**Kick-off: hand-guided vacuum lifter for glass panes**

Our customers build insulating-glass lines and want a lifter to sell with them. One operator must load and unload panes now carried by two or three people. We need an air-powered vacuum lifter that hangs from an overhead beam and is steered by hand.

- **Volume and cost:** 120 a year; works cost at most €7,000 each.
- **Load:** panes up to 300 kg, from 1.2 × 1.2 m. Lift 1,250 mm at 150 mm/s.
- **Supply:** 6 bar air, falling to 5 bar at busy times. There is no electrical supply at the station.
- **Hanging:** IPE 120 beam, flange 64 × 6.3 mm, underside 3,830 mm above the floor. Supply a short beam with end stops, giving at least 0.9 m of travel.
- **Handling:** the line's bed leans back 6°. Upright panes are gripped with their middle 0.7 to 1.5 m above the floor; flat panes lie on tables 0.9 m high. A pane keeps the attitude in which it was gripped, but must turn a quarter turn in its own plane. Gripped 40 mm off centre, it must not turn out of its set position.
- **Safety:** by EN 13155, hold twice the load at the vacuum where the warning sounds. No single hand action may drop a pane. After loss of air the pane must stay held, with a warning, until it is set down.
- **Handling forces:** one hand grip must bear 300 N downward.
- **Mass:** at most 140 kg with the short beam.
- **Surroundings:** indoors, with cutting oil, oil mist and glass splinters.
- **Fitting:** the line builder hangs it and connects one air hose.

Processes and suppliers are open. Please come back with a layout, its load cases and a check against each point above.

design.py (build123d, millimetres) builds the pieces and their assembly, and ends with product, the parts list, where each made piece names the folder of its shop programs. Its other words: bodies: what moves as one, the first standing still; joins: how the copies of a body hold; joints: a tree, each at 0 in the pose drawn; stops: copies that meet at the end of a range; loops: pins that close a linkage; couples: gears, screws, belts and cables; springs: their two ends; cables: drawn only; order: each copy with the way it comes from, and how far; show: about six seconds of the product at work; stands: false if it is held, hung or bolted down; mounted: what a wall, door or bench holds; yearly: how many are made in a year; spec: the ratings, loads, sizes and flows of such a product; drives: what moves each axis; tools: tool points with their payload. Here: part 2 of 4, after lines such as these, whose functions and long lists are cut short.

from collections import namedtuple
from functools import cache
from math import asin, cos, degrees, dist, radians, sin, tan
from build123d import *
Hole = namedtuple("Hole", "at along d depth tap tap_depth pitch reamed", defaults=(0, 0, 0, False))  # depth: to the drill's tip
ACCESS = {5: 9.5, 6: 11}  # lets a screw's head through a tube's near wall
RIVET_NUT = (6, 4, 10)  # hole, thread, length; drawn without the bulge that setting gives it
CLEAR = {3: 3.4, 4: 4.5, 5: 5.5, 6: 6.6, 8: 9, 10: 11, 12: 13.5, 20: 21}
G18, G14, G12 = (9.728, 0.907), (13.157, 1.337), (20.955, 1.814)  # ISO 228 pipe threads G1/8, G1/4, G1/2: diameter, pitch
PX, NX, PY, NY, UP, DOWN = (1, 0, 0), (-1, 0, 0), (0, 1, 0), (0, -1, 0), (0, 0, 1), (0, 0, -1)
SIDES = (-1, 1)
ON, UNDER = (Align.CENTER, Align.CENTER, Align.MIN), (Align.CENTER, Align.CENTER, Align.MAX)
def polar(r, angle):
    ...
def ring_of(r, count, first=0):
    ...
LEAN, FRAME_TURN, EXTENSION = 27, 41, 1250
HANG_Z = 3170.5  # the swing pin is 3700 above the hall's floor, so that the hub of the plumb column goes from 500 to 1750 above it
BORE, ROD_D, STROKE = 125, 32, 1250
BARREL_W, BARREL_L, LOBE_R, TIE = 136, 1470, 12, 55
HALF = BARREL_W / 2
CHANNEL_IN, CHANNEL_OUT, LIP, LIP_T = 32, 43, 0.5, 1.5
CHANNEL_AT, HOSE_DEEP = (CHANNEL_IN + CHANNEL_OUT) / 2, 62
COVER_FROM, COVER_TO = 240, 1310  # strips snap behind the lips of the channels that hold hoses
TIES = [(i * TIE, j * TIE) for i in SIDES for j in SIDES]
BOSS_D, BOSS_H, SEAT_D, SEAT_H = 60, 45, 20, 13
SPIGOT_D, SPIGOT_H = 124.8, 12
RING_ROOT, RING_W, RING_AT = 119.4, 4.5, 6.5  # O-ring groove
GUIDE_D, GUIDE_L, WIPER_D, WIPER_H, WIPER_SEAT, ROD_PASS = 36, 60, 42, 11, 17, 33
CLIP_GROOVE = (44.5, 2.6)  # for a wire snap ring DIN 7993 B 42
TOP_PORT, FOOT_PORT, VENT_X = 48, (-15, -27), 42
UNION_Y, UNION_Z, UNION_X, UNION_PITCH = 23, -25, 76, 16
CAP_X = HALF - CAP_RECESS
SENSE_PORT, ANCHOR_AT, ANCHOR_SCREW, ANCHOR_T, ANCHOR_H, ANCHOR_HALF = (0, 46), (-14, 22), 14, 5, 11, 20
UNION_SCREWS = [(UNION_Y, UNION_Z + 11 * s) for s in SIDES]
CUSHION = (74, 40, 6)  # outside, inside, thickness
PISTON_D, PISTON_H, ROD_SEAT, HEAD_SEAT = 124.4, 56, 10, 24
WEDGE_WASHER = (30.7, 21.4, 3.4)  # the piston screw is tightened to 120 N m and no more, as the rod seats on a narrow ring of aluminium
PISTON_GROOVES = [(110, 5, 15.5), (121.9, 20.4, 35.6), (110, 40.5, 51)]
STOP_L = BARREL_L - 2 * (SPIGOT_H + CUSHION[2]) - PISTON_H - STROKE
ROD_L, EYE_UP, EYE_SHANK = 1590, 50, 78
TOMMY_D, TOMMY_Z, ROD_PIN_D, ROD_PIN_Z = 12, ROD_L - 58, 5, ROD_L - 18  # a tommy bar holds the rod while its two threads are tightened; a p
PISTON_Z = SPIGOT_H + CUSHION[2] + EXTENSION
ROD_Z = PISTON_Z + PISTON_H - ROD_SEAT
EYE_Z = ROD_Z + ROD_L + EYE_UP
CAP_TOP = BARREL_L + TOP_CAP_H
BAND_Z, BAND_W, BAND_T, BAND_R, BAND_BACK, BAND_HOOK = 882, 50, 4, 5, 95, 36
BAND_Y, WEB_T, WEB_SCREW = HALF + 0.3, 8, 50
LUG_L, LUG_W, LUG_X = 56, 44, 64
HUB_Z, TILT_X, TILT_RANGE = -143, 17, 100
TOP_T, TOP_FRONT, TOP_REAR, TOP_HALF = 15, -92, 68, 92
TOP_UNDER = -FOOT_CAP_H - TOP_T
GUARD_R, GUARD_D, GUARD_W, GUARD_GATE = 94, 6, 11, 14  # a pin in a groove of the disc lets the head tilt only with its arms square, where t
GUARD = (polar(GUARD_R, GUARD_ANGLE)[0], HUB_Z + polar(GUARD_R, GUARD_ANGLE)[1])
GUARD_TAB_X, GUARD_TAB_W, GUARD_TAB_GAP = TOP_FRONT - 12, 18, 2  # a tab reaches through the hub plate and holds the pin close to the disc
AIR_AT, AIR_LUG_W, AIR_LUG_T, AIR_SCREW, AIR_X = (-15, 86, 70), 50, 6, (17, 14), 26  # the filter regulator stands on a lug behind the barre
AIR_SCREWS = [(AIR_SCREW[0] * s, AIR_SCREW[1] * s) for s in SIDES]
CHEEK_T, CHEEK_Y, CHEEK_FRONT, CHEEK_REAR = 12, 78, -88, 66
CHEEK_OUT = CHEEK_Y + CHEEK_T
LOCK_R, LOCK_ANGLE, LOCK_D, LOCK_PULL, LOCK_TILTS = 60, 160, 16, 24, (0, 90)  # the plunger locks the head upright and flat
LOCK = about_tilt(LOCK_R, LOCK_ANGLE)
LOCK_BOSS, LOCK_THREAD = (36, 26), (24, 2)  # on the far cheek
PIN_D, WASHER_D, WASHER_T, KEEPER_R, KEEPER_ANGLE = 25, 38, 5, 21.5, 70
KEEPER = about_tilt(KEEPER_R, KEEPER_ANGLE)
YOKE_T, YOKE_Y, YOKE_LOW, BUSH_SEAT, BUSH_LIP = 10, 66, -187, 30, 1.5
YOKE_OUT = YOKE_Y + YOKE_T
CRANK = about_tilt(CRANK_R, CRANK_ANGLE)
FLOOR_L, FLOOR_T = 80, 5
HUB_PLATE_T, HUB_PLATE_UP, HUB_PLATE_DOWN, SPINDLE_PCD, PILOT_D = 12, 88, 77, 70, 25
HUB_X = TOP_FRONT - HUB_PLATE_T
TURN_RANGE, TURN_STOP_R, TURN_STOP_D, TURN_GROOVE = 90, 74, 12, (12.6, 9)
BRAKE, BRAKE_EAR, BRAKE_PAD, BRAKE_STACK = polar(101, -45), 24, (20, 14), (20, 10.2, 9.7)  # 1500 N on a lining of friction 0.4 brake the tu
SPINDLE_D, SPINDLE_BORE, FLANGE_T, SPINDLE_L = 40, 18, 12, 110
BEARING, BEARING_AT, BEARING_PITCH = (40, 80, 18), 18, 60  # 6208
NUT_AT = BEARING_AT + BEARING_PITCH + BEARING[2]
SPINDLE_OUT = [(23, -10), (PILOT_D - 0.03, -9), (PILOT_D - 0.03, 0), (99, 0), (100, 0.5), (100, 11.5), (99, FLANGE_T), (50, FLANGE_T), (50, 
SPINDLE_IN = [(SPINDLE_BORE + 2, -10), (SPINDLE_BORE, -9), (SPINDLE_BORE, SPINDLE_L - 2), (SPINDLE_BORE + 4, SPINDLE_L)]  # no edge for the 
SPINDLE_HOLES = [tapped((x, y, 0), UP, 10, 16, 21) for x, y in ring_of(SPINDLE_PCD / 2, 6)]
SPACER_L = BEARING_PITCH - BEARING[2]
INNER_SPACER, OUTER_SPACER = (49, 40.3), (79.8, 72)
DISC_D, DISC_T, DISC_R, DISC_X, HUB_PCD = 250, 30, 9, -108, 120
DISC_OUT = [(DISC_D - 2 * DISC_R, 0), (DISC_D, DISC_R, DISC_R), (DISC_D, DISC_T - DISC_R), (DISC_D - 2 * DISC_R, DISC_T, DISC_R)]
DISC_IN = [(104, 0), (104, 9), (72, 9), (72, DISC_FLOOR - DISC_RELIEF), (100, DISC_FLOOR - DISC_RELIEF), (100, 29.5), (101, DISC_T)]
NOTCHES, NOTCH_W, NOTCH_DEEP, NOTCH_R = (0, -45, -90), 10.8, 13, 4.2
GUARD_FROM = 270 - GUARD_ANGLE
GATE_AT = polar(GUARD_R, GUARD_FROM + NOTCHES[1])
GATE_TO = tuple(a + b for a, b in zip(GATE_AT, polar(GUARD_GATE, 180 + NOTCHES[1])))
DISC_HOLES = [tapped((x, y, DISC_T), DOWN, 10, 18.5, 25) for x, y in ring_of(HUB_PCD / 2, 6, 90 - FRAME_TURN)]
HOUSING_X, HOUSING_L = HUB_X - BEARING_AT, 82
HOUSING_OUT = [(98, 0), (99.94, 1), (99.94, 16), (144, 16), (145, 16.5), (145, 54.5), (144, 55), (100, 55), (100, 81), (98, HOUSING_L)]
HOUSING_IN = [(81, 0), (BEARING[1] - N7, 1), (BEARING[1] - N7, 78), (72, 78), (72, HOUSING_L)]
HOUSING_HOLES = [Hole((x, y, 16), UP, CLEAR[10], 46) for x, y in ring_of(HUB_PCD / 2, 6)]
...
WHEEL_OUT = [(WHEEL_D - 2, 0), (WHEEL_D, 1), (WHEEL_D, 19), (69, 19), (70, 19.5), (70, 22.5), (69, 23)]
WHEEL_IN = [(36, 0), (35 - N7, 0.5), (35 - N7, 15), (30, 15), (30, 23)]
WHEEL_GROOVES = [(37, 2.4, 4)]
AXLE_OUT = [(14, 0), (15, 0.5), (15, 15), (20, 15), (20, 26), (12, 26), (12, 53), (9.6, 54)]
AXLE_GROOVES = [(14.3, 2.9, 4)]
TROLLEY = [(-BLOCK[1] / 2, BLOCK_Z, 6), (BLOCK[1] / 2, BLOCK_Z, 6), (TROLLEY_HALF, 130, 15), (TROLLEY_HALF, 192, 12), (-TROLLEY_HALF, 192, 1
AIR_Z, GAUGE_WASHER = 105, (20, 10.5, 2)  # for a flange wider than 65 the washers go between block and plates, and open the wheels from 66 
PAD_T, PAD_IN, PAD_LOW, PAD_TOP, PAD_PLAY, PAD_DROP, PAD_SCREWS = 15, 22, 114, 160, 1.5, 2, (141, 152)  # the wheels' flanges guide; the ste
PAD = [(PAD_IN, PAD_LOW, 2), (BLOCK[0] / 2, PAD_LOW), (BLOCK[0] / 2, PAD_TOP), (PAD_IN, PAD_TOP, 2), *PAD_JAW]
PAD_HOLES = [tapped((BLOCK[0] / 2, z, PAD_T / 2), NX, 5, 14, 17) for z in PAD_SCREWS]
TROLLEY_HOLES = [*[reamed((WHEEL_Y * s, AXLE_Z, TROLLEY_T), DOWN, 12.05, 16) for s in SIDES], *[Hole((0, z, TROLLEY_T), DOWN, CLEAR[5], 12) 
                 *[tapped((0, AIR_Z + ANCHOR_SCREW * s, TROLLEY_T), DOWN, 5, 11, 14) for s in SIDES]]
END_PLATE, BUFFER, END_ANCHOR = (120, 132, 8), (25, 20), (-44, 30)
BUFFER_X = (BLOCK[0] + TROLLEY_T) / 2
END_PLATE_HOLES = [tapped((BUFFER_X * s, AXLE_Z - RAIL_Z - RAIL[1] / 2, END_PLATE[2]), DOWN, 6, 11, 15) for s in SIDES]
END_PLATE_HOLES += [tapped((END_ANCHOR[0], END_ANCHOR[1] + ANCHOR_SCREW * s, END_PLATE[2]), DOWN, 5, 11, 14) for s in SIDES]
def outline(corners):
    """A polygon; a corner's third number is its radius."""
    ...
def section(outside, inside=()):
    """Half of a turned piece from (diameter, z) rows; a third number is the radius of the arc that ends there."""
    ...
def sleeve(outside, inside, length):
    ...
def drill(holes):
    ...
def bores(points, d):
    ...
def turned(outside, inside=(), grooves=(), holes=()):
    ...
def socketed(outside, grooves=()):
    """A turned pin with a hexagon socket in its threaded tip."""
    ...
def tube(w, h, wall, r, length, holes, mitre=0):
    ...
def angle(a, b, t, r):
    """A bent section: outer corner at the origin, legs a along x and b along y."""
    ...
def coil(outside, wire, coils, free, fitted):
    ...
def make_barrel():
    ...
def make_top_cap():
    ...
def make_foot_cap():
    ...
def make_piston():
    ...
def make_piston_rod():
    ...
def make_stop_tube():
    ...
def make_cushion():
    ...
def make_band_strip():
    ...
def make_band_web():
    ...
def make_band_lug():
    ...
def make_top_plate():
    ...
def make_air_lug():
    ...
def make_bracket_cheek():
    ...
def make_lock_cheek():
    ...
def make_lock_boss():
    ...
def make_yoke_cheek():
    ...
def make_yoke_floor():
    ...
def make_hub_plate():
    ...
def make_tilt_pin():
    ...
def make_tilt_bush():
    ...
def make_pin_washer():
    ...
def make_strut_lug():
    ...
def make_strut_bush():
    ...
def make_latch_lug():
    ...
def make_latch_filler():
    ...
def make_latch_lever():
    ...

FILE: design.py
def make_latch_spring():
    return coil(*LATCH_SPRING)


# ---- Hub
def make_spindle():
    return turned(SPINDLE_OUT, SPINDLE_IN, holes=SPINDLE_HOLES)


def make_inner_spacer():
    return turned(*sleeve(*INNER_SPACER, SPACER_L))


def make_outer_spacer():
    return turned(*sleeve(*OUTER_SPACER, SPACER_L))


def make_hub_housing():
    return turned(HOUSING_OUT, HOUSING_IN, holes=HOUSING_HOLES)


def make_index_disc():
    with BuildPart() as piece:
        revolve(section(DISC_OUT, DISC_IN), Axis.Z)
        with BuildSketch():
            for turn in NOTCHES:
                with Locations(Rot(0, 0, turn) * Pos(DISC_D / 2, 0)):
                    RectangleRounded(2 * NOTCH_DEEP, NOTCH_W, NOTCH_R)
        extrude(amount=DISC_T, mode=Mode.SUBTRACT)
        with BuildSketch():
            SlotArc(Edge.make_circle(TURN_STOP_R, start_angle=180 - TURN_RANGE, end_angle=180), TURN_GROOVE[0])
            SlotArc(Edge.make_circle(GUARD_R, start_angle=GUARD_FROM - TURN_RANGE, end_angle=GUARD_FROM), GUARD_W)
            SlotCenterPoint([(a + b) / 2 for a, b in zip(GATE_AT, GATE_TO)], GATE_TO, GUARD_W - 0.2)
        extrude(amount=TURN_GROOVE[1], mode=Mode.SUBTRACT)
        drill(DISC_HOLES)
    return piece.part


# ---- Cup frame
def make_spine():
    return tube(*SPINE)


def make_cross_tube():
    return tube(*CROSS)


def make_long_side_tube():
    return tube(*LONG)


def make_short_side_tube():
    return tube(*SHORT)


def make_spine_tie():
    return tube(*INNER_TIE)


def make_side_tie():
    return tube(*OUTER_TIE)


def make_hook_tube():
    return tube(*HOOK)


def make_hook_lug():
    with BuildPart() as piece:
        with BuildSketch():
            RectangleRounded(*HOOK_LUG[:2], 3)
        extrude(amount=HOOK_LUG[2])
    return piece.part


def make_centre_plate():
    with BuildPart() as piece:
        Box(2 * SPINE_X - TUBE, 2 * LONG_X - TUBE, CENTRE_T, align=ON)
        bores([(0, 0)], 100.5)
        drill(CENTRE_HOLES)
    return piece.part


def make_slide_tube():
    return tube(*SLIDE_TUBE)


def boss(z):
    with BuildPart() as piece:
        Box(SLIDE, SLIDE, boss_length(z), align=ON)
        Cylinder(NOSE_D / 2, NOSE_L, align=UNDER)
        drill([boss_hole(z)])
    return piece.part


def make_short_boss():
    return boss(SPINE_Z)


def make_long_boss():
    return boss(SIDE_Z)


def make_gauge_stub():
    return tube(*STUB)


def make_gauge_plate():
    with BuildPart() as piece:
        extrude(outline(GAUGE_PLATE), GAUGE_PLATE_T)
        bores([(0, 0)], 17)
        bores([(EJECTOR_SCREW * s, 0) for s in SIDES], CLEAR[5])
    return piece.part


# ---- Cups
def make_cup_plate():
    return turned(CUP_OUT, CUP_IN, holes=CUP_HOLES)


def make_cup_seal():
    with BuildPart() as piece:
        for r in RIB_RADII:
            revolve(Plane.XZ * outline([(r + (RIB_W / 2 + slope) * s, z) for s, slope, z in ((-1, 0.5, SKIN_Z), (-1, 0, LAND_Z), (1, 0, LAND_Z), (1, 0.5, SKIN_Z))]), Axis.Z)
        with Locations(*[Rot(0, 0, PORT_ANGLE + 90 * k) for k in range(2)]):
            Box(CUP_D, RIB_GAP, CUP_FRONT, align=ON, mode=Mode.SUBTRACT)
        revolve(Plane.XZ * outline([*SEAL_FRONT, *SEAL_BACK, (CUP_PLATE_D / 2, CUP_FRONT)]), Axis.Z)
        bores([polar(PORT_R, PORT_ANGLE)], 16)
    return piece.part


def make_cup_holder():
    with BuildPart() as piece:
        extrude(outline(HOLDER), HOLDER_T)
        bores([(0, 0)], 20.4)
        bores(HOLDER_SCREWS, CLEAR[6])
    return piece.part


def make_short_stem():
    return socketed(stem_out(SPINE_Z))


def make_long_stem():
    return socketed(stem_out(SIDE_Z))


def make_spring_seat():
    return turned(SPRING_SEAT_OUT, SPRING_SEAT_IN)


def make_cup_spring():
    return coil(*CUP_SPRING)


# ---- Handlebar and valve box
def make_handle_arm():
    return tube(*HANDLE_ARM)


def make_crossbar():
    return tube(*CROSSBAR)


def make_grip_stub():
    return tube(*GRIP_STUB)


def make_near_grip_bar():
    return tube(*grip_bar(-1))


def make_far_grip_bar():
    return tube(*grip_bar(1))


def make_grip_loop():
    with BuildPart() as piece:
        with BuildLine() as way:
            FilletPolyline((0, -LOOP_HALF), (LOOP_OUT, -LOOP_HALF), (LOOP_OUT, LOOP_HALF), (0, LOOP_HALF), radius=LOOP_R)
        with BuildSketch(Plane((0, -LOOP_HALF, 0), z_dir=PX)):
            Circle(LOOP_D / 2)
        sweep(path=way.line)
        drill(LOOP_HOLES)
    return piece.part


def make_finger_rung():
    with BuildPart() as piece:
        Cylinder(RUNG_D / 2, RUNG_L, align=ON)
        drill(RUNG_HOLES)
    return piece.part


# Folded covers: holes as (along the leg from the outer corner, along the box, diameter)
SHELL_LEGS = (BOX_REAR - BOX_T - BOX_FRONT, BOX_TOP - BOX_T - BOX_LOW)
SHELL_FLOOR = [Hole((MANIFOLD_X + x - BOX_FRONT, 0, -y), PY, CLEAR[4], 8) for x, y in [*FLOOR_SCREWS, (0, END_Y), (0, -END_Y)]]
SHELL_WALL = [(BOX_BOLT_Z - BOX_LOW, END_Y * s, CLEAR[5]) for s in SIDES]
PANEL_LEGS = (BOX_REAR - BOX_SEAM, BOX_TOP - BOX_LOW)
PANEL_WALL = [*[(BOX_TOP - z, END_Y * s, CLEAR[4]) for z in PANEL_SCREWS for s in SIDES], *[(BOX_TOP - DECK - BUTTON_Z, -y, 17) for y in BUTTONS]]


def make_box_shell():
    with BuildPart() as piece:
        extrude(angle(*SHELL_LEGS, BOX_T, BOX_R), BOX_HALF, both=True)
        with Locations((0, HOSE_NOTCH[2] - BOX_LOW, -HOSE_NOTCH[1])):
            Box(BOX_T, SHELL_LEGS[1], HOSE_NOTCH[1] - HOSE_NOTCH[0], align=Align.MIN, mode=Mode.SUBTRACT)
        drill(SHELL_FLOOR + [Hole((0, y, z), PX, d, 8) for y, z, d in SHELL_WALL])
    return piece.part


def make_box_panel():
    with BuildPart() as piece:
        extrude(angle(*PANEL_LEGS, BOX_T, BOX_R), BOX_HALF, both=True)
        drill([Hole((0, y, z), PX, d, 10) for y, z, d in PANEL_WALL])
    return piece.part


def make_box_lid():
    with BuildPart() as piece:
        extrude(outline(LID), BOX_T)
        bores([(LID_SCREW, END_Y * s) for s in SIDES], CLEAR[4])
        bores([(MANIFOLD_X + KNOB_X, STATIONS["load"].y)], 25)
        bores([(MANIFOLD_X + WHISTLE[0], WHISTLE[1])], 23)
    return piece.part


def make_box_end():
    with BuildPart() as piece:
        with BuildSketch():
            with Locations(((BOX_FRONT + BOX_REAR) / 2, (BOX_LOW + BOX_TOP) / 2)):
                RectangleRounded(BOX_REAR - BOX_FRONT - 2 * BOX_T, BOX_TOP - BOX_LOW - 2 * BOX_T, BOX_R + 0.5)
        extrude(amount=END_T)
        drill(END_HOLES)
    return piece.part


def make_manifold():
    with BuildPart() as piece:
        Box(*MANIFOLD, align=ON)
        for width, depth, way in CHANNELS.values():
            with BuildSketch():
                for a, b in zip(way, way[1:]):
                    SlotCenterPoint(((a[0] + b[0]) / 2, (a[1] + b[1]) / 2), b, width)
            extrude(amount=depth, mode=Mode.SUBTRACT)
        drill(MANIFOLD_PORTS + MANIFOLD_FIXINGS)
    return piece.part


def make_manifold_gasket():
    with BuildPart() as piece:
        Box(*MANIFOLD[:2], GASKET_T, align=ON)
        bores(FLOOR_SCREWS, CLEAR[4])
    return piece.part


def make_backing_plate():
    with BuildPart() as piece:
        with BuildSketch():
            RectangleRounded(*MANIFOLD[:2], 5)
        extrude(amount=BACKING_T)
        drill(BACKING_HOLES)
    return piece.part


def make_hose_grommet():
    """A rubber comb behind the notch in the front wall; x runs along the box and y up."""
    left, right, low, top = HOSE_NOTCH[0] - COMB_LAP, HOSE_NOTCH[1] + COMB_LAP, HOSE_NOTCH[2] - COMB_LAP, BOX_TOP - BOX_T
    with BuildPart() as piece:
        with BuildSketch():
            with Locations((left, low)):
                Rectangle(right - left, top - low, align=Align.MIN)
            for name, width in COMB_SLOTS.items():
                SlotCenterPoint((ELBOWS[name][1], top), (ELBOWS[name][1], DECK + ELBOW_Z), width, mode=Mode.SUBTRACT)
        extrude(amount=COMB_T)
    return piece.part


def make_rating_plate():
    x, y, wing = RATING[0] / 2, RATING[1] / 2, RATING_WING[1] - RATING[1] / 2
    with BuildPart() as piece:
        extrude(outline([(-x, -y, 3), (RATING_WING[0], -y, 3), (RATING_WING[0], wing, 3), (x, wing, 3), (x, y, 3), (-x, y, 3)]), RATING[2])
        bores([(0, y - RATING_Y) for y in RATING_SCREWS], CLEAR[4])
    return piece.part


# ---- Suspension
def make_clevis():
    with BuildPart() as piece:
        revolve(section(CLEVIS_OUT), Axis.Z)
        with Locations((0, 0, SLOT_TOP)):
            Box(2 * CLEVIS_D, SLOT_W, CLEVIS_D, align=UNDER, mode=Mode.SUBTRACT)
        with Locations(*[(0, (CLEVIS_W + CLEVIS_D) / 2 * s, SLOT_TOP) for s in SIDES]):
            Box(2 * CLEVIS_D, CLEVIS_D, CLEVIS_D, align=UNDER, mode=Mode.SUBTRACT)
        drill(CLEVIS_HOLES)
    return piece.part


def make_swing_pin():
    return socketed(SWING_PIN_OUT)

def make_link_tongue():
    with BuildPart() as piece:
        with BuildSketch():
            Circle(TONGUE_R)
            Rectangle(TONGUE_W, TONGUE_L, align=(Align.CENTER, Align.MAX))
        extrude(amount=TONGUE_T)
        drill(TONGUE_HOLES)
    return piece.part


def make_link_cheek():
    with BuildPart() as piece:
        extrude(outline(LINK_CHEEK), LINK_T)
        drill(LINK_HOLES)
    return piece.part


def make_load_block():
    with BuildPart() as piece:
        Box(*BLOCK, align=ON)
        bores([(0, 0)], BUSH[1])
        with Locations((0, 0, BLOCK[2])):
            Cylinder(THRUST[1] / 2, THRUST_SEAT, align=UNDER, mode=Mode.SUBTRACT)
        drill([BLOCK_STOP, *BLOCK_SIDE_HOLES])
    return piece.part


def make_trolley_plate():
    with BuildPart() as piece:
        extrude(outline(TROLLEY), TROLLEY_T)
        bores([(BLOCK_SCREW * s, BLOCK_Z + BLOCK[2] / 2) for s in SIDES], CLEAR[10])
        drill(TROLLEY_HOLES)
    return piece.part


def make_guide_pad():
    with BuildPart() as piece:
        extrude(outline(PAD), PAD_T)
        drill(PAD_HOLES)
    return piece.part


def make_wheel():
    return turned(WHEEL_OUT, WHEEL_IN, WHEEL_GROOVES)


def make_axle():
    return socketed(AXLE_OUT, AXLE_GROOVES)


def make_runway_end():
    with BuildPart() as piece:
        with BuildSketch():
            RectangleRounded(*END_PLATE[:2], 8)
        extrude(amount=END_PLATE[2])
        drill(END_PLATE_HOLES)
    return piece.part


FLATS = {6: 10, 8: 13, 10: 16, 12: 18, 16: 24, 20: 30}


def hexagon(flats, low, high):
    return Pos(0, 0, low) * extrude(RegularPolygon(flats / 2, 6, major_radius=False), high - low)


def rod(at, along, d, length):
    return Plane(at, z_dir=along).location * Cylinder(d / 2, length, align=ON)


def slab(x0, x1, y0, y1, z0, z1, r=1.5):
    return Pos((x0 + x1) / 2, (y0 + y1) / 2, z0) * extrude(RectangleRounded(x1 - x0, y1 - y0, r), z1 - z0)


def unit(solids, holes=()):
    """A bought unit from its plain outer shapes."""
    with BuildPart() as piece:
        add(solids)
        if holes:
            add(list(holes), mode=Mode.SUBTRACT)
    return piece.part


def shank(d, length):
    return [(d - min(0.24 * d, 1.2), -length), (d, min(0.12 * d, 0.6) - length), (d, 0)]


@cache
def cap_screw(d, length):
    head = {3: 5.5, 4: 7, 5: 8.5, 6: 10, 8: 13, 10: 16, 12: 18, 20: 30}[d]
    return unit([turned([*shank(d, length), (head, 0), (head, 0.9 * d), (head - 0.18 * d, d)])], [hexagon(0.8 * d, 0.45 * d, d)])


@cache
def button_screw(d, length):
    head, high = {4: 7.6, 8: 14}[d], 0.55 * d
    return unit([turned([*shank(d, length), (head, 0), (head, 0.15 * high), (0.4 * head, high, 0.5 * head)])], [hexagon(0.55 * d, 0.3 * high, high)])


@cache
def hex_screw(d, length):
    return unit([turned(shank(d, length)), hexagon(FLATS[d], 0, {6: 4, 10: 6.4, 12: 7.5}[d])])


@cache
def set_screw(d, length):
    return unit([turned(shank(d, length))], [hexagon(d / 2, -0.6 * d, 0)])


@cache
def lock_nut(d):
    high, top = {8: (6.8, 9.2), 12: (10.8, 14.4), 16: (14.8, 19.6), 20: (18, 24)}[d]
    return unit([hexagon(FLATS[d], 0, high), turned([(0.94 * FLATS[d], high), (0.8 * FLATS[d], top)])], [rod((0, 0, 0), UP, d, top)])


@cache
def thin_nut(d):
    return unit([hexagon(FLATS[d], 0, d / 2)], [rod((0, 0, 0), UP, d, d)])


@cache
def ring(outside, inside, high):
    return turned(*sleeve(outside, inside, high))


@cache
def dowel(d, length):
    return turned([(0.8 * d, 0), (d, 0.1 * d), (d, length - 0.1 * d), (0.8 * d, length)])


def o_ring(bore, cord):
    with BuildPart() as piece:
        Torus((bore + cord) / 2, cord / 2)
    return piece.part


def circlip(outside, inside, t):
    return unit([ring(outside, inside, t)], [slab(0, outside, -2, 2, 0, t, 0.5)])


def race(bore, outside, width, outer):
    wall = 0.16 * (outside - bore)
    return ring(outside, bore + 2 * wall + 0.2, width) if outer else ring(bore + 2 * wall, bore, width)


def runway():
    w, h, web, flange, r = RAIL
    half = [(w / 2, 0), (w / 2, flange), (web / 2, flange, r), (web / 2, h - flange, r), (w / 2, h - flange), (w / 2, h)]
    with BuildPart() as piece:
        extrude(outline(half + [(-c[0], *c[1:]) for c in half[::-1]]), RAIL_L / 2, both=True)
    return piece.part


def cup_cover():
    pleat = rod((153, 0, 6.7), (-24.5, 0, 13.2), 2.4, 20)
    with BuildPart() as piece:
        revolve(Plane.XZ * outline(COVER), Axis.Z)
        add([Rot(0, 0, 9 * k) * pleat for k in range(40)])
    return piece.part


def elbow(thread, hose, high, reach):
    body = hose + 5
    return unit([rod((0, 0, 0), DOWN, thread, 5 if thread < 12 else 8), hexagon(max(body, thread + 3) - 1.5, 0, 5), rod((0, 0, 0), UP, body - 1, high + body / 2), rod((0, 0, high), NX, body - 2, reach - 2), rod((2 - reach, 0, high), NX, body, 2)],
                [rod((-reach, 0, high), PX, hose, reach), rod((0, 0, -8), UP, 0.6 * min(hose, thread), high + 8)])


def valve(name, *extras):
    half, holes = STATIONS[name].width / 2, [rod((x, y, 0), UP, CLEAR[3], VALVE_H) for x, y in VALVE_SCREWS]
    for x, s in (port[1:] for port in TOP_PORTS.values() if port[0] == name):
        extras, holes = [*extras, slab(x - 3.5, x + 3.5, -5, 5, VALVE_H, TOP_PORT_Z + 4)], [*holes, rod((x, 5 * s, TOP_PORT_Z), (0, -s, 0), 4, 8)]
    return unit([slab(-25.5, 25.5, -half, half, 0, VALVE_H), *extras], holes)


def strut_eye(*solids, holes=()):
    return unit([rod((0, -STRUT_EYE[1] / 2, 0), PY, STRUT_D, STRUT_EYE[1]), *solids], [rod((0, -STRUT_EYE[1] / 2, 0), PY, *STRUT_EYE), *holes])


def slot_cover():
    x = (CHANNEL_OUT - CHANNEL_IN) / 2 - LIP
    half = [(x, 0), (x, -LIP_T), (x + 0.4, -LIP_T), (x - 0.2, -3), (x - 0.8, -3), (x - 0.8, -0.8)]
    with BuildPart() as piece:
        extrude(outline(half + [(-a, b) for a, b in half[::-1]]), COVER_TO - COVER_FROM)
    return piece.part


def thumb_valve(lever):
    return unit([slab(-13, 13, -13, 13, 0, 10, 3), slab(-10.4, 10.4, -10.4, 10.4, -32, 0), lever], [rod((-13, 0, LOOP_HALF - GRIP_L / 2), PX, 10.2, 26)])


def plug(size):
    rim, rib, core = size / 2, size / 2 - 1.96, size / 2 - 3.5
    return unit([slab(-rim, rim, -rim, rim, 0, 2, 3), slab(-core, core, -core, core, -12, 0, 1), *[slab(-rib, rib, -rib, rib, z, z + 1.2, 1.1) for z in (-4, -8, -12)]])


def hose_tie():
    return unit([slab(-11, 28, -16, 16, 0, 4.5, 3.5), slab(10, 16, 15, 21, 0, 4.5, 1)], [slab(-ARM_W / 2, 27, -BAR / 2, BAR / 2, 0, 4.5, 2.5)])


# ---- Where things stand
def put(at, z=UP, x=None):
    return Plane(at, x_dir=x, z_dir=z).location if x else Plane(at, z_dir=z).location


def upright(y, at=(0, 0)):
    return put((at[0], y, at[1]), NY, PX)


def point(place, *p):
    return list((place * Pos(*p)).position)


def way(place, v):
    return [a - b for a, b in zip(point(place, *v), point(place, 0, 0, 0))]


HANG = Pos(0, 0, HANG_Z)
LINK = HANG * Rot(0, LEAN, 0)
SWAY = LINK * Pos(0, 0, -CARDAN) * Rot(0, 0, -90)
COLUMN = LINK * Pos(0, 0, -CARDAN - EYE_Z)
HANDLE = COLUMN * Pos(BAR_AT[0], 0, BAR_AT[1]) * Rot(0, BAR_SLOPE, 0)
VALVES = HANDLE * Pos(MANIFOLD_X, 0, DECK)
FRAME = COLUMN * put((0, 0, HUB_Z), PX, (0, *polar(1, FRAME_TURN)))
SPINDLE = COLUMN * put((HUB_X, 0, HUB_Z), NX, PY)
ARM = [FRAME * Rot(0, 0, 90 * k) for k in range(4)]
CUP = [at * Pos(arm.cup_x, arm.cup_y, CUP_X) * Rot(0, 0, CUP_TURN - 90 * k) for k, (at, arm) in enumerate(zip(ARM, ARMS))]
EJECTOR = [at * Pos(arm.stub_x - GAUGE_OFFSET, arm.stub_end + GAUGE_AHEAD, arm.z + GAUGE_PLATE_Z) for at, arm in zip(ARM, ARMS)]
PORT = [cup * Pos(*polar(PORT_R, PORT_ANGLE), CUP_BACK) * Rot(0, 0, 90 * k - CUP_TURN + 180 + aim) for k, (cup, aim) in enumerate(zip(CUP, (0, 25, -90, 85)))]
FEED = [ARM[k] * Pos(0, LONG_X, SPINE_Z - TUBE / 2) for k in (0, 2)]
TANK = [at * Pos(TANK_SHIFT * (k % 2), (LONG_X, SPINE_X)[k % 2], SPINE_Z - TUBE / 2) for k, at in enumerate(ARM)]
SWITCH = [at * put(TANK_SWITCH, PY, PX) for at in TANK]
WHEELS = [HANG * put((WHEEL_X * i, WHEEL_Y * j, AXLE_Z), (i, 0, 0)) for i in SIDES for j in SIDES]
GRIPS = {s: HANDLE * Pos(GRIP_X, GRIP_Y * s, GRIP_Z) for s in SIDES}
AIR_UNIT = COLUMN * Pos(*AIR_AT) * Rot(0, 0, 90)
ANCHORS = [HANG * put((-END_ANCHOR[0], RAIL_L / 2 + END_PLATE[2], RAIL_Z + RAIL[1] / 2 + END_ANCHOR[1]), PY, PX), HANG * put((BLOCK[0] / 2 + TROLLEY_T, 0, AIR_Z), PX, NY),
           COLUMN * put((ANCHOR_AT[0], CAP_X, BARREL_L + ANCHOR_AT[1]), PY, DOWN)]  # the air flows along each one's x
SENSE = COLUMN * Pos(*SENSE_PORT, CAP_TOP) * Rot(0, 0, -90)
STRUT_WAY = (STRUT_FOOT[0] - CRANK[0], 0, STRUT_FOOT[1] - CRANK[1])
STRUT = COLUMN * put((CRANK[0], STRUT_Y, CRANK[1]), STRUT_WAY, (STRUT_WAY[2], 0, -STRUT_WAY[0]))
STRUT_PINS = [COLUMN * put((x, -YOKE_Y, z), PY) for x, z in (CRANK, STRUT_FOOT)]
BRAKE_AT = COLUMN * put((DISC_X, BRAKE[0], HUB_Z + BRAKE[1]), PX)
INLET = COLUMN * Pos(TOP_PORT, 0, CAP_TOP)
SPINES, SIDE_ARMS = ARM[0::2], ARM[1::2]
OUTWARD, ACROSS = put((0, 0, 0), PY, PX), put((0, 0, 0), PX, NY)  # a tube along y, and along x
BOLTS = [at * Pos(x, y, arm.z) for at, arm in zip(ARM, ARMS) for x, y in ((arm.cup_x, SLIDE_BOLT), (arm.stub_x, arm.stub_end - STUB_BOLT))]

if __name__ == "__main__":
    strip, lock_boss, yoke_cheek, tilt_bush, washer, lug = make_band_strip(), make_lock_boss(), make_yoke_cheek(), make_tilt_bush(), make_pin_washer(), make_latch_lug()
    spine, cross, long_tube, short_tube, spine_tie, side_tie = make_spine(), make_cross_tube(), make_long_side_tube(), make_short_side_tube(), make_spine_tie(), make_side_tie()
    hook, hook_lug, slide, stub, gauge_plate, cushion = make_hook_tube(), make_hook_lug(), make_slide_tube(), make_gauge_stub(), make_gauge_plate(), make_cushion()
    short_boss, long_boss, short_stem, long_stem, seat, spring = make_short_boss(), make_long_boss(), make_short_stem(), make_long_stem(), make_spring_seat(), make_cup_spring()
    cup_plate, seal, holder, cover, loop, rung = make_cup_plate(), make_cup_seal(), make_cup_holder(), cup_cover(), make_grip_loop(), make_finger_rung()
    handle_arm, grip_stub, box_end, side_plate, wheel, axle, runway_end = make_handle_arm(), make_grip_stub(), make_box_end(), make_trolley_plate(), make_wheel(), make_axle(), make_runway_end()
    buffer = turned([(6, -8), (6, 0), (BUFFER[0], 0), (BUFFER[0], BUFFER[1] - 3), (BUFFER[0] - 6, BUFFER[1], 3)])
    rod_end = unit([rod((0, -9, 0), PY, 50, 18), rod((0, -12.5, 0), PY, 24.3, 25), rod((0, 0, -22), DOWN, 20, EYE_SHANK - 22)],
                   [rod((0, -12.5, 0), PY, 20, 25), rod((0, -10, ROD_PIN_Z - ROD_L - EYE_UP), PY, ROD_PIN_D, 20)])  # drilled together with the rod
    air_unit = unit([slab(0, 48, -22, 22, -20, 20, 3), rod((AIR_X, 0, -20), DOWN, 32, 72), rod((AIR_X, 0, 20), UP, 28, 38), rod((AIR_X, -40, 0), PY, 16, 84), rod((48, 0, 0), PX, 30, 12)], [rod((0, -x, z), PX, CLEAR[5], 48) for x, z in AIR_SCREWS])
    blocking_valve = unit([rod((0, 0, 0), UP, 26, 7), slab(-15, 38, -13, 13, 7, 33, 6), rod((29, 0, 7), DOWN, 16, 6)], [rod((0, 0, 0), UP, G12[0], 33), rod((29, 0, 1), UP, 10, 18), rod((0, 0, 16), PX, 9, 29)])
    valve_bolt = unit([rod((0, 0, -11), UP, G12[0], 44), rod((0, 0, 33), UP, 25, 1), hexagon(22, 34, 40), rod((0, 0, 40), UP, 10, 6)], [rod((0, 0, -11), UP, 12, 33), rod((0, 0, 16), PX, 9, 12)])
    anchor = unit([slab(-7, 7, -20, 20, 0, ANCHOR_T), rod((-ANCHOR_HALF, 0, ANCHOR_H), PX, 15, 2 * ANCHOR_HALF)],
                  [rod((-ANCHOR_HALF, 0, ANCHOR_H), PX, 10, 2 * ANCHOR_HALF), *[rod((0, ANCHOR_SCREW * s, 0), UP, CLEAR[5], ANCHOR_T) for s in SIDES]])
    strut_tube = strut_eye(rod((0, 0, 10), UP, 12, 8), turned([(STRUT_D - 6, 17), (STRUT_D, 20), (STRUT_D, 146), (STRUT_D - 4, 148)]), holes=[rod((0, 0, 24), UP, STRUT_ROD + 0.05, 130)])
    strut_rod = strut_eye(rod((0, 0, -10), DOWN, STRUT_ROD, 125))
    silencer = unit([rod((0, 0, 0), DOWN, G12[0], 10), hexagon(24, 0, 8), turned([(22, 8), (22, 24), (16, 27)])], [rod((0, 0, -10), UP, 13, 30)])
    union = unit([slab(CAP_X, CAP_X + 20, UNION_Y - 15.5, UNION_Y + 15.5, UNION_Z - 18, UNION_Z + 18), *[rod((UNION_X, UNION_Y + UNION_PITCH / 2 * s, UNION_Z - 23), UP, 14, 46) for s in SIDES]],
                 [*[rod((UNION_X, UNION_Y + UNION_PITCH / 2 * s, UNION_Z - 23), UP, 10, 46) for s in SIDES], *[rod((CAP_X, y, z), PX, CLEAR[4], 22) for y, z in UNION_SCREWS]])
    plunger_body = unit([rod((0, 0, 0), DOWN, LOCK_THREAD[0], LOCK_BOSS[1] - 0.5), hexagon(27, 0, 12), rod((0, 0, 12), UP, 22, 20)], [rod((0, 0, -LOCK_BOSS[1]), UP, LOCK_D + 0.05, 60)])
    plunger_pin = turned([(LOCK_D - 2, 0.5 - LOCK_BOSS[1] - LOCK_PULL), (LOCK_D, 1.5 - LOCK_BOSS[1] - LOCK_PULL), (LOCK_D, 32), (24, 32), (24, 46), (40, 52), (40, 56), (32, 60, 4)])
    knob = turned([(6, -9), (6, 0), (13, 0), (13, 4), (24, 10), (24, 20), (12, 26, 6)])
    hub_nut = unit([turned([(50, 0), (58, 2), (58, 11)], [(SPINDLE_D, 0), (SPINDLE_D, 11)])], [Rot(0, 0, 90 * k) * slab(26.5, 32, -3, 3, 0, 11, 0.5) for k in range(4)])
    ejector = unit([slab(-38, 38, -15, 15, -36, 0, 3), *[rod((14 * s, -15, -28), NY, 11, 12) for s in (-1, 0, 1)]],
                   [rod((0, 0, 0), DOWN, G18[0], 9), *[rod((EJECTOR_SCREW * s, 0, 0), DOWN, 5, 10) for s in SIDES], rod((-22, 15, -20), NY, G18[0], 9), rod((18, 15, -18), NY, G18[0], 9),
                    *[rod((14 * s, -27, -28), PY, 6, 12) for s in (-1, 0, 1)]])
    gauge = unit([rod((0, 0, 0), DOWN, G18[0], 7), hexagon(14, 0, 16), turned([(44, 16), (50, 19), (50, 44)], [(0, 41), (46, 41), (46, 43), (44, 43), (44, 44)])])
    dial = unit([turned([(46, 41), (46, 43)]), rod((0, 0, 43), UP, 7, 0.8), Rot(0, 0, -45) * slab(-6, 14, -0.8, 0.8, 43, 43.8, 0.3)], [Rot(0, 0, 27 * k - 45) * slab(15, 21, -0.5, 0.5, 42.6, 43, 0.2) for k in range(11)])
    vacuum_filter = turned([(G18[0], -7), (G18[0], 0), (20, 0), (20, 25), (11, 27), (11, 34)], [(4, -7), (4, 22), (6, 22), (6, 34)])
    muffler = turned([(G18[0], -7), (G18[0], 0), (30, 0), (30, 26), (18, 32, 6)])
    shell = turned([(TANK_D - 12, -TANK_HALF), (TANK_D, 6 - TANK_HALF, 6), (TANK_D, TANK_HALF - 6), (TANK_D - 12, TANK_HALF, 6)])
    reserve = unit([put((0, TANK_Y, TANK_Z), PX) * shell, rod(TANK_HOSE, NY, 12, 22), rod(TANK_SWITCH, NY, 16, 16), *[slab(TANK_SCREW * s - 7, TANK_SCREW * s + 7, -8, 30, -2, 0) for s in SIDES]],
                   [rod(TANK_HOSE, NY, 6, 12), rod(TANK_SWITCH, NY, G18[0], 9), *[rod((TANK_SCREW * s, 0, 0), DOWN, CLEAR[4], 2) for s in SIDES]])
    switch = unit([rod((0, 0, 0), DOWN, G18[0], 7), hexagon(14, 0, 5), rod((0, 0, 5), UP, 22, 28), rod((-17, 4, 22), PX, 9, 34)], [rod((17 * s, 4, 22), (-s, 0, 0), 4, 10) for s in SIDES])
    feed = unit([slab(-28, 28, -8, 8, -16, 0), slab(-6, 6, -6, 6, -28, -16), rod((-38, 0, -8), PX, 11, 76), *[rod((22 * s, -18, -8), PY, 11, 10) for s in (-1, 0, 1)]],
                [*[rod((FEED_SCREW * s, 0, 0), DOWN, CLEAR[4], 16) for s in SIDES], *[rod((22 * s, -18, -8), PY, 6, 12) for s in (-1, 0, 1)], *[rod((38 * s, 0, -8), (-s, 0, 0), 6, 12) for s in SIDES], rod((6, 0, -23), NX, 4, 10)])
    button, signal_elbow, cover_strip = rod((25.5, 0, BUTTON_Z), PX, 16, 10), elbow(5, 4, ELBOW_Z, 18), slot_cover()
    swing_pin, link_cheek, strut_bush = make_swing_pin(), make_link_cheek(), make_strut_bush()
    cup_elbow, large_elbow, small_elbow, tie = elbow(G14[0], 6, 13, 20), elbow(G18[0], 10, ELBOW_Z, 24), elbow(5, 6, ELBOW_Z, 18), hose_tie()
    whistle = unit([turned([(G18[0], -6), (G18[0], 0), (22, 0), (22, 74), (16, 74), (16, 78), (22, 78), (22, 84)]), put((0, 0, 92), PY) * o_ring(12, 4)])
    bar_plug, grip_plug, wheel_clip, axle_clip, cap_ring = plug(BAR), plug(GRIP), circlip(37, 31, 1.5), circlip(20, 14.3, 1), o_ring(RING_ROOT - 0.4, 3.5)
    grommet = turned([(13, -2), (15, 0), (11, 0), (11, 2), (13, 2), (11.5, 3.5)], [(8.8, -2), (8.8, 3.5)])
    box_grommet = turned([(15, -1.5), (15, 0), (END_HOSE_D, 0), (END_HOSE_D, END_T), (13.5, END_T), (11.5, END_T + 1.5)], [(9.5, -1.5), (9.5, END_T + 1.5)])
    hole_plug = turned([(ACCESS[6] + 0.4, -1.9), (ACCESS[6] + 0.4, 0), (14, 0), (6, 4, 6)])
    bush, pad = ring(BUSH[1], BUSH[0], BUSH[2]), make_guide_pad()

    assembly = Compound(children=[
        HANG * put((0, 0, RAIL_Z), NY, PX) * runway(),  # Runway-1
        *[HANG * put((0, RAIL_L / 2 * s, RAIL_Z + RAIL[1] / 2), (0, s, 0), (-s, 0, 0)) * runway_end for s in SIDES],  # Runway end
        *[HANG * put((BUFFER_X * i, RAIL_L / 2 * s, AXLE_Z), (0, -s, 0)) * buffer for s in SIDES for i in SIDES],  # Buffer
        *[HANG * put((BLOCK[0] / 2 * s, 0, 0), (s, 0, 0), (0, s, 0)) * side_plate for s in SIDES],  # Trolley plate
        *[HANG * Rot(0, 0, turn) * upright(PAD_T / 2) * pad for turn in (180, 0)],  # Guide pad
        *[HANG * put(((BLOCK[0] / 2 + TROLLEY_T) * s, 0, z), (s, 0, 0)) * cap_screw(5, 20) for s in SIDES for z in PAD_SCREWS],  # Pad screw
        HANG * Pos(0, 0, BLOCK_Z) * make_load_block(),  # Load block-1
        *[HANG * put(((BLOCK[0] / 2 + TROLLEY_T) * s, BLOCK_SCREW * j, BLOCK_Z + BLOCK[2] / 2), (s, 0, 0)) * ring(*GAUGE_WASHER) for s in SIDES for j in SIDES],  # Trolley washer
        *[HANG * put(((BLOCK[0] / 2 + TROLLEY_T + GAUGE_WASHER[2]) * s, BLOCK_SCREW * j, BLOCK_Z + BLOCK[2] / 2), (s, 0, 0)) * cap_screw(10, 25) for s in SIDES for j in SIDES],  # Trolley screw
        *[at * wheel for at in WHEELS],  # Wheel
        *[at * axle for at in WHEELS],  # Axle
        *[at * Pos(0, 0, 4) * race(15, 35, 11, False) for at in WHEELS],  # Wheel bearing inner
        *[at * Pos(0, 0, 4) * race(15, 35, 11, True) for at in WHEELS],  # Wheel bearing outer
        *[at * Pos(0, 0, 2.5) * wheel_clip for at in WHEELS],  # Wheel circlip
        *[at * Pos(0, 0, 3) * axle_clip for at in WHEELS],  # Axle circlip
        *[at * Pos(0, 0, 26 + TROLLEY_T) * lock_nut(12) for at in WHEELS],  # Axle nut
        *[at * anchor for at in ANCHORS],  # Hose anchor
        *[at * Pos(0, ANCHOR_SCREW * s, ANCHOR_T) * cap_screw(5, 12) for at in ANCHORS for s in SIDES],  # Anchor screw
        HANG * Pos(0, 0, BLOCK_Z + 0.5) * bush,  # Swivel bush-1
        HANG * Pos(0, 0, THRUST_Z) * ring(THRUST[1], THRUST[0] + 1, THRUST[2] / 2),  # Thrust bearing seat-1
        HANG * Pos(0, 0, THRUST_Z + THRUST[2] / 2) * ring(THRUST[1], THRUST[0], THRUST[2] / 2),  # Thrust bearing race-1
        HANG * Pos(0, 0, THRUST_Z + THRUST[2]) * lock_nut(20),  # Swivel nut-1
        HANG * put((0, -14, NUT_PIN_Z), PY) * dowel(4, 28),  # Nut pin-1
        HANG * Pos(0, SWIVEL_STOP_R, BLOCK_Z - 17) * dowel(8, 32),  # Swivel stop-1
        HANG * put((0, 14 - CLEVIS_D / 2, SWIVEL_PIN_Z), NY) * dowel(8, 30),  # Swivel pin-1
        HANG * make_clevis(),  # Clevis-1
        *[at * put((0, -CLEVIS_W / 2, 0), PY) * swing_pin for at in (HANG, SWAY)],  # Swing pin
        *[at * put((0, CLEVIS_W / 2, 0), PY) * ring(30, 17, 3) for at in (HANG, SWAY)],  # Swing washer
        *[at * put((0, CLEVIS_W / 2 + 3, 0), PY) * lock_nut(16) for at in (HANG, SWAY)],  # Swing nut
        *[at * put((x * s, -20, z), PY) * dowel(6, 40) for at, (x, z) in ((HANG, SWING_STOP), (SWAY, SWAY_STOP)) for s in SIDES],  # Swing stop
        LINK * upright(TONGUE_T / 2) * make_link_tongue(),  # Link tongue-1
        LINK * upright(BUSH[2] / 2) * bush,  # Swing bush-1
        *[SWAY * upright(y) * link_cheek for y in (-TONGUE_W / 2, TONGUE_W / 2 + LINK_T)],  # Link cheek
        SWAY * rod_end,  # Rod end-1
        COLUMN * put((-15, 0, ROD_Z + ROD_PIN_Z), PX) * dowel(ROD_PIN_D, 30),  # Rod pin-1
        COLUMN * Pos(0, 0, ROD_Z + ROD_L) * thin_nut(20),  # Rod nut-1
        COLUMN * Pos(0, 0, ROD_Z) * make_piston_rod(),  # Piston rod-1
        COLUMN * Pos(0, 0, PISTON_Z) * make_piston(),  # Piston-1
        COLUMN * put((0, 0, PISTON_Z + HEAD_SEAT), DOWN) * ring(*WEDGE_WASHER),  # Piston washer-1
        COLUMN * put((0, 0, PISTON_Z + HEAD_SEAT - WEDGE_WASHER[2]), DOWN) * cap_screw(20, 50),  # Piston screw-1
        COLUMN * Pos(0, 0, ROD_Z - 0.8) * o_ring(21.5, 2),  # Rod O-ring-1
        *[COLUMN * Pos(0, 0, PISTON_Z + low + 0.25) * ring(BORE + 1.6, d, 10) for d, low, high in PISTON_GROOVES[0::2]],  # Piston seal
        COLUMN * Pos(0, 0, PISTON_Z + PISTON_GROOVES[1][1] + 0.1) * circlip(BORE - 0.1, PISTON_GROOVES[1][0], 15),  # Guide band-1
        COLUMN * Pos(0, 0, PISTON_Z + PISTON_H) * make_stop_tube(),  # Stop tube-1
        COLUMN * put((ROD_D / 2 + 16, 0, PISTON_Z + PISTON_H + STOP_L / 2), PX) * set_screw(6, 16),  # Stop tube screw-1
        COLUMN * make_barrel(),  # Barrel-1
        *[COLUMN * Rot(0, 0, turn) * Pos(CHANNEL_AT * s, HALF, COVER_FROM) * cover_strip for turn, s in ((0, -1), (0, 1), (-90, -1))],  # Slot cover
        COLUMN * Pos(0, 0, BARREL_L) * make_top_cap(),  # Top cap-1
        COLUMN * make_foot_cap(),  # Foot cap-1
        *[COLUMN * Pos(0, 0, z) * cap_ring for z in (RING_AT, BARREL_L - RING_AT)],  # Cap O-ring
        *[COLUMN * Pos(0, 0, z) * cushion for z in (SPIGOT_H, BARREL_L - SPIGOT_H - CUSHION[2])],  # Cushion
        *[COLUMN * Pos(0, 0, BARREL_L - SPIGOT_H + GUIDE_L / 2 * k) * ring(GUIDE_D, ROD_D + 0.06, GUIDE_L / 2) for k in range(2)],  # Rod bush
        COLUMN * Pos(0, 0, CAP_TOP + BOSS_H - WIPER_SEAT) * turned([(WIPER_D, 0), (WIPER_D, WIPER_H), (36, WIPER_H), (34, WIPER_SEAT + 2)], [(ROD_D - 1.8, 0), (ROD_D - 1.8, WIPER_SEAT + 2)]),  # Rod seal-1
        COLUMN * Pos(0, 0, CAP_TOP + BOSS_H - WIPER_SEAT + WIPER_H) * circlip(CLIP_GROOVE[0], 39.5, 2.5),  # Seal circlip-1
        *[COLUMN * Pos(x, y, CAP_TOP - SEAT_H) * cap_screw(12, 55) for x, y in TIES],  # Top cap screw
        *[COLUMN * put((x, y, TOP_UNDER), DOWN) * cap_screw(12, 90) for x, y in TIES],  # Foot screw
        INLET * blocking_valve,  # Blocking valve-1
        INLET * valve_bolt,  # Valve bolt-1
        SENSE * elbow(5, 4, 10, 22),  # Restrictor-1
        COLUMN * put((CAP_X, *FOOT_PORT), PX) * silencer,  # Silencer-1
        COLUMN * union,  # Hose union-1
        *[COLUMN * put((CAP_X + 20, y, z), PX) * cap_screw(4, 25) for y, z in UNION_SCREWS],  # Union screw
        *[COLUMN * put((HALF + BAND_T, (BAND_Y + BAND_T) * s, BAND_Z), (0, 0, s), NX) * strip for s in SIDES],  # Band strip
        COLUMN * put((-BAND_BACK, 0, BAND_Z), PX, PY) * make_band_web(),  # Band web-1
        COLUMN * upright(BAND_Y + 2 * BAND_T, (LUG_X, BAND_Z)) * make_band_lug(),  # Band lug-1
        *[COLUMN * put((-HALF - 25, WEB_SCREW * s, BAND_Z), NX) * set_screw(8, 25) for s in SIDES],  # Band screw
        COLUMN * Pos(0, 0, TOP_UNDER) * make_top_plate(),  # Top plate-1
        COLUMN * upright(-CHEEK_Y) * make_bracket_cheek(),  # Bracket cheek-1
        COLUMN * upright(CHEEK_OUT) * make_lock_cheek(),  # Lock cheek-1
        COLUMN * put((GUARD_TAB_X + 16, *GUARD), NX) * dowel(GUARD_D, 28),  # Guard pin-1
        COLUMN * upright(AIR_AT[1], AIR_AT[::2]) * make_air_lug(),  # Air lug-1
        AIR_UNIT * air_unit,  # Filter regulator-1
        *[AIR_UNIT * put((48, -x, z), PX) * cap_screw(5, 55) for x, z in AIR_SCREWS],  # Air unit screw
        COLUMN * put((TILT_X, -CHEEK_OUT, HUB_Z), PY) * make_tilt_pin(),  # Tilt pin-1
        *[COLUMN * upright(y, (TILT_X, HUB_Z)) * washer for y in (-CHEEK_OUT, CHEEK_OUT + WASHER_T)],  # Pin washer
        *[COLUMN * put((TILT_X, (CHEEK_OUT + WASHER_T) * s, HUB_Z), (0, s, 0)) * hex_screw(12, 20) for s in SIDES],  # Pin screw
        *[COLUMN * put((KEEPER[0], CHEEK_OUT * s, KEEPER[1]), (0, s, 0)) * cap_screw(5, 10) for s in SIDES],  # Keeper screw
        COLUMN * put((LOCK[0], CHEEK_OUT, LOCK[1]), PY) * lock_boss,  # Lock boss-1
        COLUMN * put((LOCK[0], CHEEK_OUT + LOCK_BOSS[1], LOCK[1]), PY) * plunger_body,  # Plunger body-1
        COLUMN * put((LOCK[0], CHEEK_OUT + LOCK_BOSS[1], LOCK[1]), PY) * plunger_pin,  # Plunger pin-1
        *[HANDLE * put((-ARM_ROOT, ARM_Y * s, 0), PX, UP) * handle_arm for s in SIDES],  # Handle arm
        HANDLE * upright(-YOKE_Y) * make_strut_lug(),  # Strut lug-1
        *[at * strut_bush for at in STRUT_PINS],  # Strut bush
        *[at * Pos(0, 0, STRUT_BUSH_L) * ring(*GAUGE_WASHER) for at in STRUT_PINS],  # Strut washer
        *[at * Pos(0, 0, STRUT_BUSH_L + GAUGE_WASHER[2]) * cap_screw(10, 35) for at in STRUT_PINS],  # Strut screw
        STRUT * strut_tube,  # Gas spring tube-1
        STRUT * Pos(0, 0, STRUT_L) * strut_rod,  # Gas spring rod-1
        HANDLE * Pos(0, -BAR_HALF, 0) * OUTWARD * make_crossbar(),  # Crossbar-1
        *[HANDLE * Pos(BAR / 2, GRIP_Y * s, 0) * ACROSS * grip_stub for s in SIDES],  # Grip stub

        GRIPS[-1] * Pos(0, 0, -GRIP_L / 2) * make_near_grip_bar(),  # Near grip bar-1
        GRIPS[1] * Pos(0, 0, -GRIP_L / 2) * make_far_grip_bar(),  # Far grip bar-1
        *[GRIPS[s] * upright(0, (GRIP / 2, 0)) * loop for s in SIDES],  # Grip loop
        *[GRIPS[s] * put((GRIP / 2 - 2, 0, LOOP_HALF * j), NX) * cap_screw(6, 12) for s in SIDES for j in SIDES],  # Loop screw
        *[GRIPS[s] * put((-GRIP / 2, 0, LOOP_HALF * j), NX) * hole_plug for s in SIDES for j in SIDES],  # Hole plug
        *[GRIPS[s] * put((GRIP / 2, 0, RUNG_AT[s]), PX) * rung for s in SIDES],  # Finger rung
        *[GRIPS[s] * put((GRIP / 2 - 2, 0, RUNG_AT[s]), NX) * cap_screw(5, 12) for s in SIDES],  # Rung screw
        GRIPS[-1] * Pos(0, 0, GRIP_L / 2) * thumb_valve(rod((0, 0, 10), UP, 14, 5)),  # Release thumb valve-1
        GRIPS[1] * Pos(0, 0, GRIP_L / 2) * thumb_valve(turned([(5, 10), (5, 24), (10, 26), (10, 36), (6, 38)])),  # Lift thumb valve-1
        *[GRIPS[s] * put((0, 0, -GRIP_L / 2), DOWN, PX) * grip_plug for s in SIDES],  # Grip plug
        *[HANDLE * put((0, BAR_HALF * s, 0), (0, s, 0), PX) * bar_plug for s in SIDES],  # Crossbar plug
        *[HANDLE * put((0, y, BAR / 2), DOWN) * ring(*RIVET_NUT) for y in RATING_SCREWS],  # Rivet nut
        HANDLE * Pos(0, RATING_Y, BAR / 2) * make_rating_plate(),  # Rating plate-1
        HANDLE * Pos(0, RATING_SCREWS[0], BAR / 2 + RATING[2]) * turned([*shank(4, 8), (24, 0), (24, 6), (10, 13, 7)]),  # Plate knob-1
        HANDLE * Pos(0, RATING_SCREWS[1], BAR / 2 + RATING[2]) * button_screw(4, 10),  # Plate screw-1
        *[GRIPS[s] * put((0, -GRIP / 2 * s, THUMB_HOSE[1] - GRIP_Z), (0, s, 0)) * grommet for s in SIDES],  # Grommet
        *[HANDLE * put((x, ARM_Y, 0), NX, NY) * tie for x in TIES_AT],  # Hose tie
        HANDLE * upright(0, (BOX_FRONT, BOX_LOW)) * make_box_shell(),  # Box shell-1
        HANDLE * put((BOX_REAR, 0, BOX_TOP), NY, NX) * make_box_panel(),  # Box panel-1
        HANDLE * Pos(0, 0, BOX_TOP - BOX_T) * make_box_lid(),  # Box lid-1
        *[HANDLE * upright(END_Y * s + END_T / 2) * box_end for s in SIDES],  # Box end
        *[HANDLE * put((THUMB_HOSE[0], (BOX_HALF - END_T) * s, THUMB_HOSE[1]), (0, s, 0)) * box_grommet for s in SIDES],  # Box grommet
        *[HANDLE * put((BAR / 2 - 2, END_Y * s, BOX_BOLT_Z), NX) * cap_screw(5, 12) for s in SIDES],  # Box bolt
        *[HANDLE * put((BOX_REAR, END_Y * s, z), PX) * button_screw(4, 10) for s in SIDES for z in PANEL_SCREWS],  # Panel screw
        *[HANDLE * Pos(LID_SCREW, END_Y * s, BOX_TOP) * button_screw(4, 10) for s in SIDES],  # Lid screw
        *[HANDLE * put((MANIFOLD_X, END_Y * s, BOX_LOW), DOWN) * button_screw(4, 10) for s in SIDES],  # Floor screw
        HANDLE * put((BOX_FRONT + BOX_T, 0, 0), PX, PY) * make_hose_grommet(),  # Hose grommet-1
        HANDLE * Pos(MANIFOLD_X, 0, BOX_LOW - BACKING_T) * make_backing_plate(),  # Backing plate-1
        *[HANDLE * put((MANIFOLD_X + x, y, BOX_LOW - BACKING_T), DOWN) * button_screw(4, 16) for x, y in FLOOR_SCREWS],  # Manifold screw
        HANDLE * Pos(MANIFOLD_X, 0, MANIFOLD_Z - GASKET_T) * make_manifold_gasket(),  # Manifold gasket-1
        HANDLE * Pos(MANIFOLD_X, 0, MANIFOLD_Z) * make_manifold(),  # Manifold-1
        VALVES * Pos(0, STATIONS["low air"].y) * valve("low air"),  # Low air valve-1
        VALVES * Pos(0, STATIONS["alarm"].y) * valve("alarm"),  # Alarm valve-1
        VALVES * Pos(0, STATIONS["booster"].y) * valve("booster", Pos(KNOB_X, 0, VALVE_H) * turned([(20, 0), (20, 3), (17, 3), (14, 10)])),  # Booster-1
        VALVES * Pos(0, STATIONS["stop"].y) * valve("stop", Pos(4, 0, 0) * button, button),  # Stop valve-1
        VALVES * Pos(0, STATIONS["selector"].y) * valve("selector"),  # Selector valve-1
        VALVES * Pos(0, STATIONS["load"].y) * valve("load", Pos(KNOB_X, 0, VALVE_H) * turned([(20, 0), (20, 12), (24, 12), (24, 40), (20, 43)])),  # Load regulator-1
        VALVES * Pos(0, STATIONS["empty"].y) * valve("empty", rod((KNOB_X, 0, VALVE_H), UP, 16, 10)),  # Empty regulator-1
        VALVES * Pos(0, STATIONS["unload"].y) * valve("unload", rod((KNOB_X, 0, VALVE_H), UP, 10, 8)),  # Unload valve-1
        VALVES * Pos(0, STATIONS["grip"].y) * valve("grip", button),  # Grip valve-1
        VALVES * Pos(0, STATIONS["release"].y) * valve("release", button),  # Release valve-1
        *[VALVES * Pos(x, station.y + y, VALVE_H) * cap_screw(3, 30) for station in STATIONS.values() for x, y in VALVE_SCREWS],  # Valve screw
        VALVES * Pos(*WHISTLE) * whistle,  # Whistle-1
        *[VALVES * Pos(x, y) * large_elbow for x, y, hose in ELBOWS.values() if hose == 10],  # Large elbow
        *[VALVES * Pos(x, y) * small_elbow for x, y, hose in ELBOWS.values() if hose == 6],  # Small elbow
        *[VALVES * Pos(x, y) * signal_elbow for x, y, hose in ELBOWS.values() if hose == 4],  # Pilot elbow
        COLUMN * put((HUB_X, 0, HUB_Z), PX, PY) * make_hub_plate(),  # Hub plate-1
        *[COLUMN * upright(y) * yoke_cheek for y in (-YOKE_Y, YOKE_OUT)],  # Yoke cheek
        COLUMN * Pos(TOP_FRONT + FLOOR_L / 2, 0, YOKE_LOW) * make_yoke_floor(),  # Yoke floor-1
        *[COLUMN * put((TILT_X, (YOKE_OUT + BUSH_LIP) * s, HUB_Z), (0, -s, 0)) * tilt_bush for s in SIDES],  # Tilt bush
        *[COLUMN * upright(y, LATCH) * lug for y in (-FILLER_T / 2, FILLER_T / 2 + LUG_T)],  # Latch lug
        COLUMN * upright(FILLER_T / 2, LATCH) * make_latch_filler(),  # Latch filler-1
        COLUMN * upright(LEVER_T / 2, LATCH) * make_latch_lever(),  # Latch lever-1
        COLUMN * upright(FILLER_T / 2 + LUG_T, LATCH) * dowel(10, 28),  # Latch pin-1
        *[COLUMN * put((LATCH[0], (LEVER_T / 2 + 0.25) * s, LATCH[1]), (0, s, 0)) * ring(16, 10.1, 0.5) for s in SIDES],  # Latch shim
        COLUMN * Pos(LATCH[0] + SPRING_X, 0, LATCH[1] + SPRING_LOW) * make_latch_spring(),  # Latch spring-1
        COLUMN * Pos(LATCH[0] + SPRING_X, 0, LATCH[1] + SPRING_LOW - 7) * dowel(PEG_D, 12),  # Spring peg-1
        COLUMN * upright(-LEVER_T / 2, LATCH) * Pos(*on_lever(LEVER_L, 0)) * knob,  # Latch knob-1
        COLUMN * put((TOP_FRONT, 0, HUB_Z + TURN_STOP_R), NX) * dowel(TURN_STOP_D, 24),  # Turn stop-1
        BRAKE_AT * Pos(0, 0, TOP_FRONT - DISC_X) * lock_boss,  # Lock boss-2
        BRAKE_AT * dowel(*BRAKE_PAD),  # Brake pad-1
        BRAKE_AT * Pos(0, 0, BRAKE_PAD[1]) * ring(*BRAKE_STACK),  # Brake spring-1
        BRAKE_AT * Pos(0, 0, BRAKE_PAD[1] + BRAKE_STACK[2] + 16) * set_screw(LOCK_THREAD[0], 16),  # Brake screw-1
        SPINDLE * make_spindle(),  # Spindle-1
        *[SPINDLE * put((x, y, -HUB_PLATE_T), DOWN) * cap_screw(10, 22) for x, y in ring_of(SPINDLE_PCD / 2, 6)],  # Spindle screw
        *[SPINDLE * Pos(0, 0, BEARING_AT + BEARING_PITCH * k) * race(*BEARING, False) for k in range(2)],  # Hub bearing inner
        *[SPINDLE * Pos(0, 0, BEARING_AT + BEARING_PITCH * k) * race(*BEARING, True) for k in range(2)],  # Hub bearing outer
        SPINDLE * Pos(0, 0, BEARING_AT + BEARING[2]) * make_inner_spacer(),  # Inner spacer-1
        SPINDLE * Pos(0, 0, BEARING_AT + BEARING[2]) * make_outer_spacer(),  # Outer spacer-1
        SPINDLE * Pos(0, 0, NUT_AT) * hub_nut,  # Hub nut-1
        COLUMN * put((DISC_X, 0, HUB_Z), NX, DOWN) * make_index_disc(),  # Index disc-1
        FRAME * put((0, 0, HOUSING_X), DOWN, PX) * make_hub_housing(),  # Hub housing-1
        FRAME * Pos(0, 0, SPINE_Z + TUBE / 2 - CENTRE_T) * make_centre_plate(),  # Centre plate-1
        *[FRAME * put((x, y, SPINE_Z + TUBE / 2 - CENTRE_T), DOWN) * cap_screw(10, 65) for x, y in ring_of(HUB_PCD / 2, 6)],  # Hub screw
        *[at * Pos(-SPINE_X, -SPINE_BACK, SPINE_Z) * OUTWARD * spine for at in SPINES],  # Spine
        *[at * Pos(TUBE / 2 - SPINE_X, LONG_X, SPINE_Z) * ACROSS * cross for at in SPINES],  # Cross tube
        *[at * Pos(TUBE / 2 - SPINE_X, SPINE_TIE, SPINE_Z) * ACROSS * spine_tie for at in SPINES],  # Spine tie
        *[at * Pos(-LONG_X, LONG_FROM, SIDE_Z) * OUTWARD * long_tube for at in SIDE_ARMS],  # Long side tube
        *[at * Pos(SHORT_X, SHORT_FROM, SIDE_Z) * OUTWARD * short_tube for at in SIDE_ARMS],  # Short side tube
        *[at * Pos(TUBE / 2 - LONG_X, SIDE_TIE, SIDE_Z) * ACROSS * side_tie for at in SIDE_ARMS],  # Side tie
        *[at * Pos(-SPINE_X - TUBE / 2 - HOOK_L, SPINE_TIE, SPINE_Z) * ACROSS * hook for at in SPINES],  # Hook tube
        *[at * put((-SPINE_X - TUBE / 2 - HOOK_L, SPINE_TIE, SPINE_Z + (HOOK_LUG[0] - HOOK_TUBE) / 2), NX, UP) * hook_lug for at in SPINES],  # Hook lug
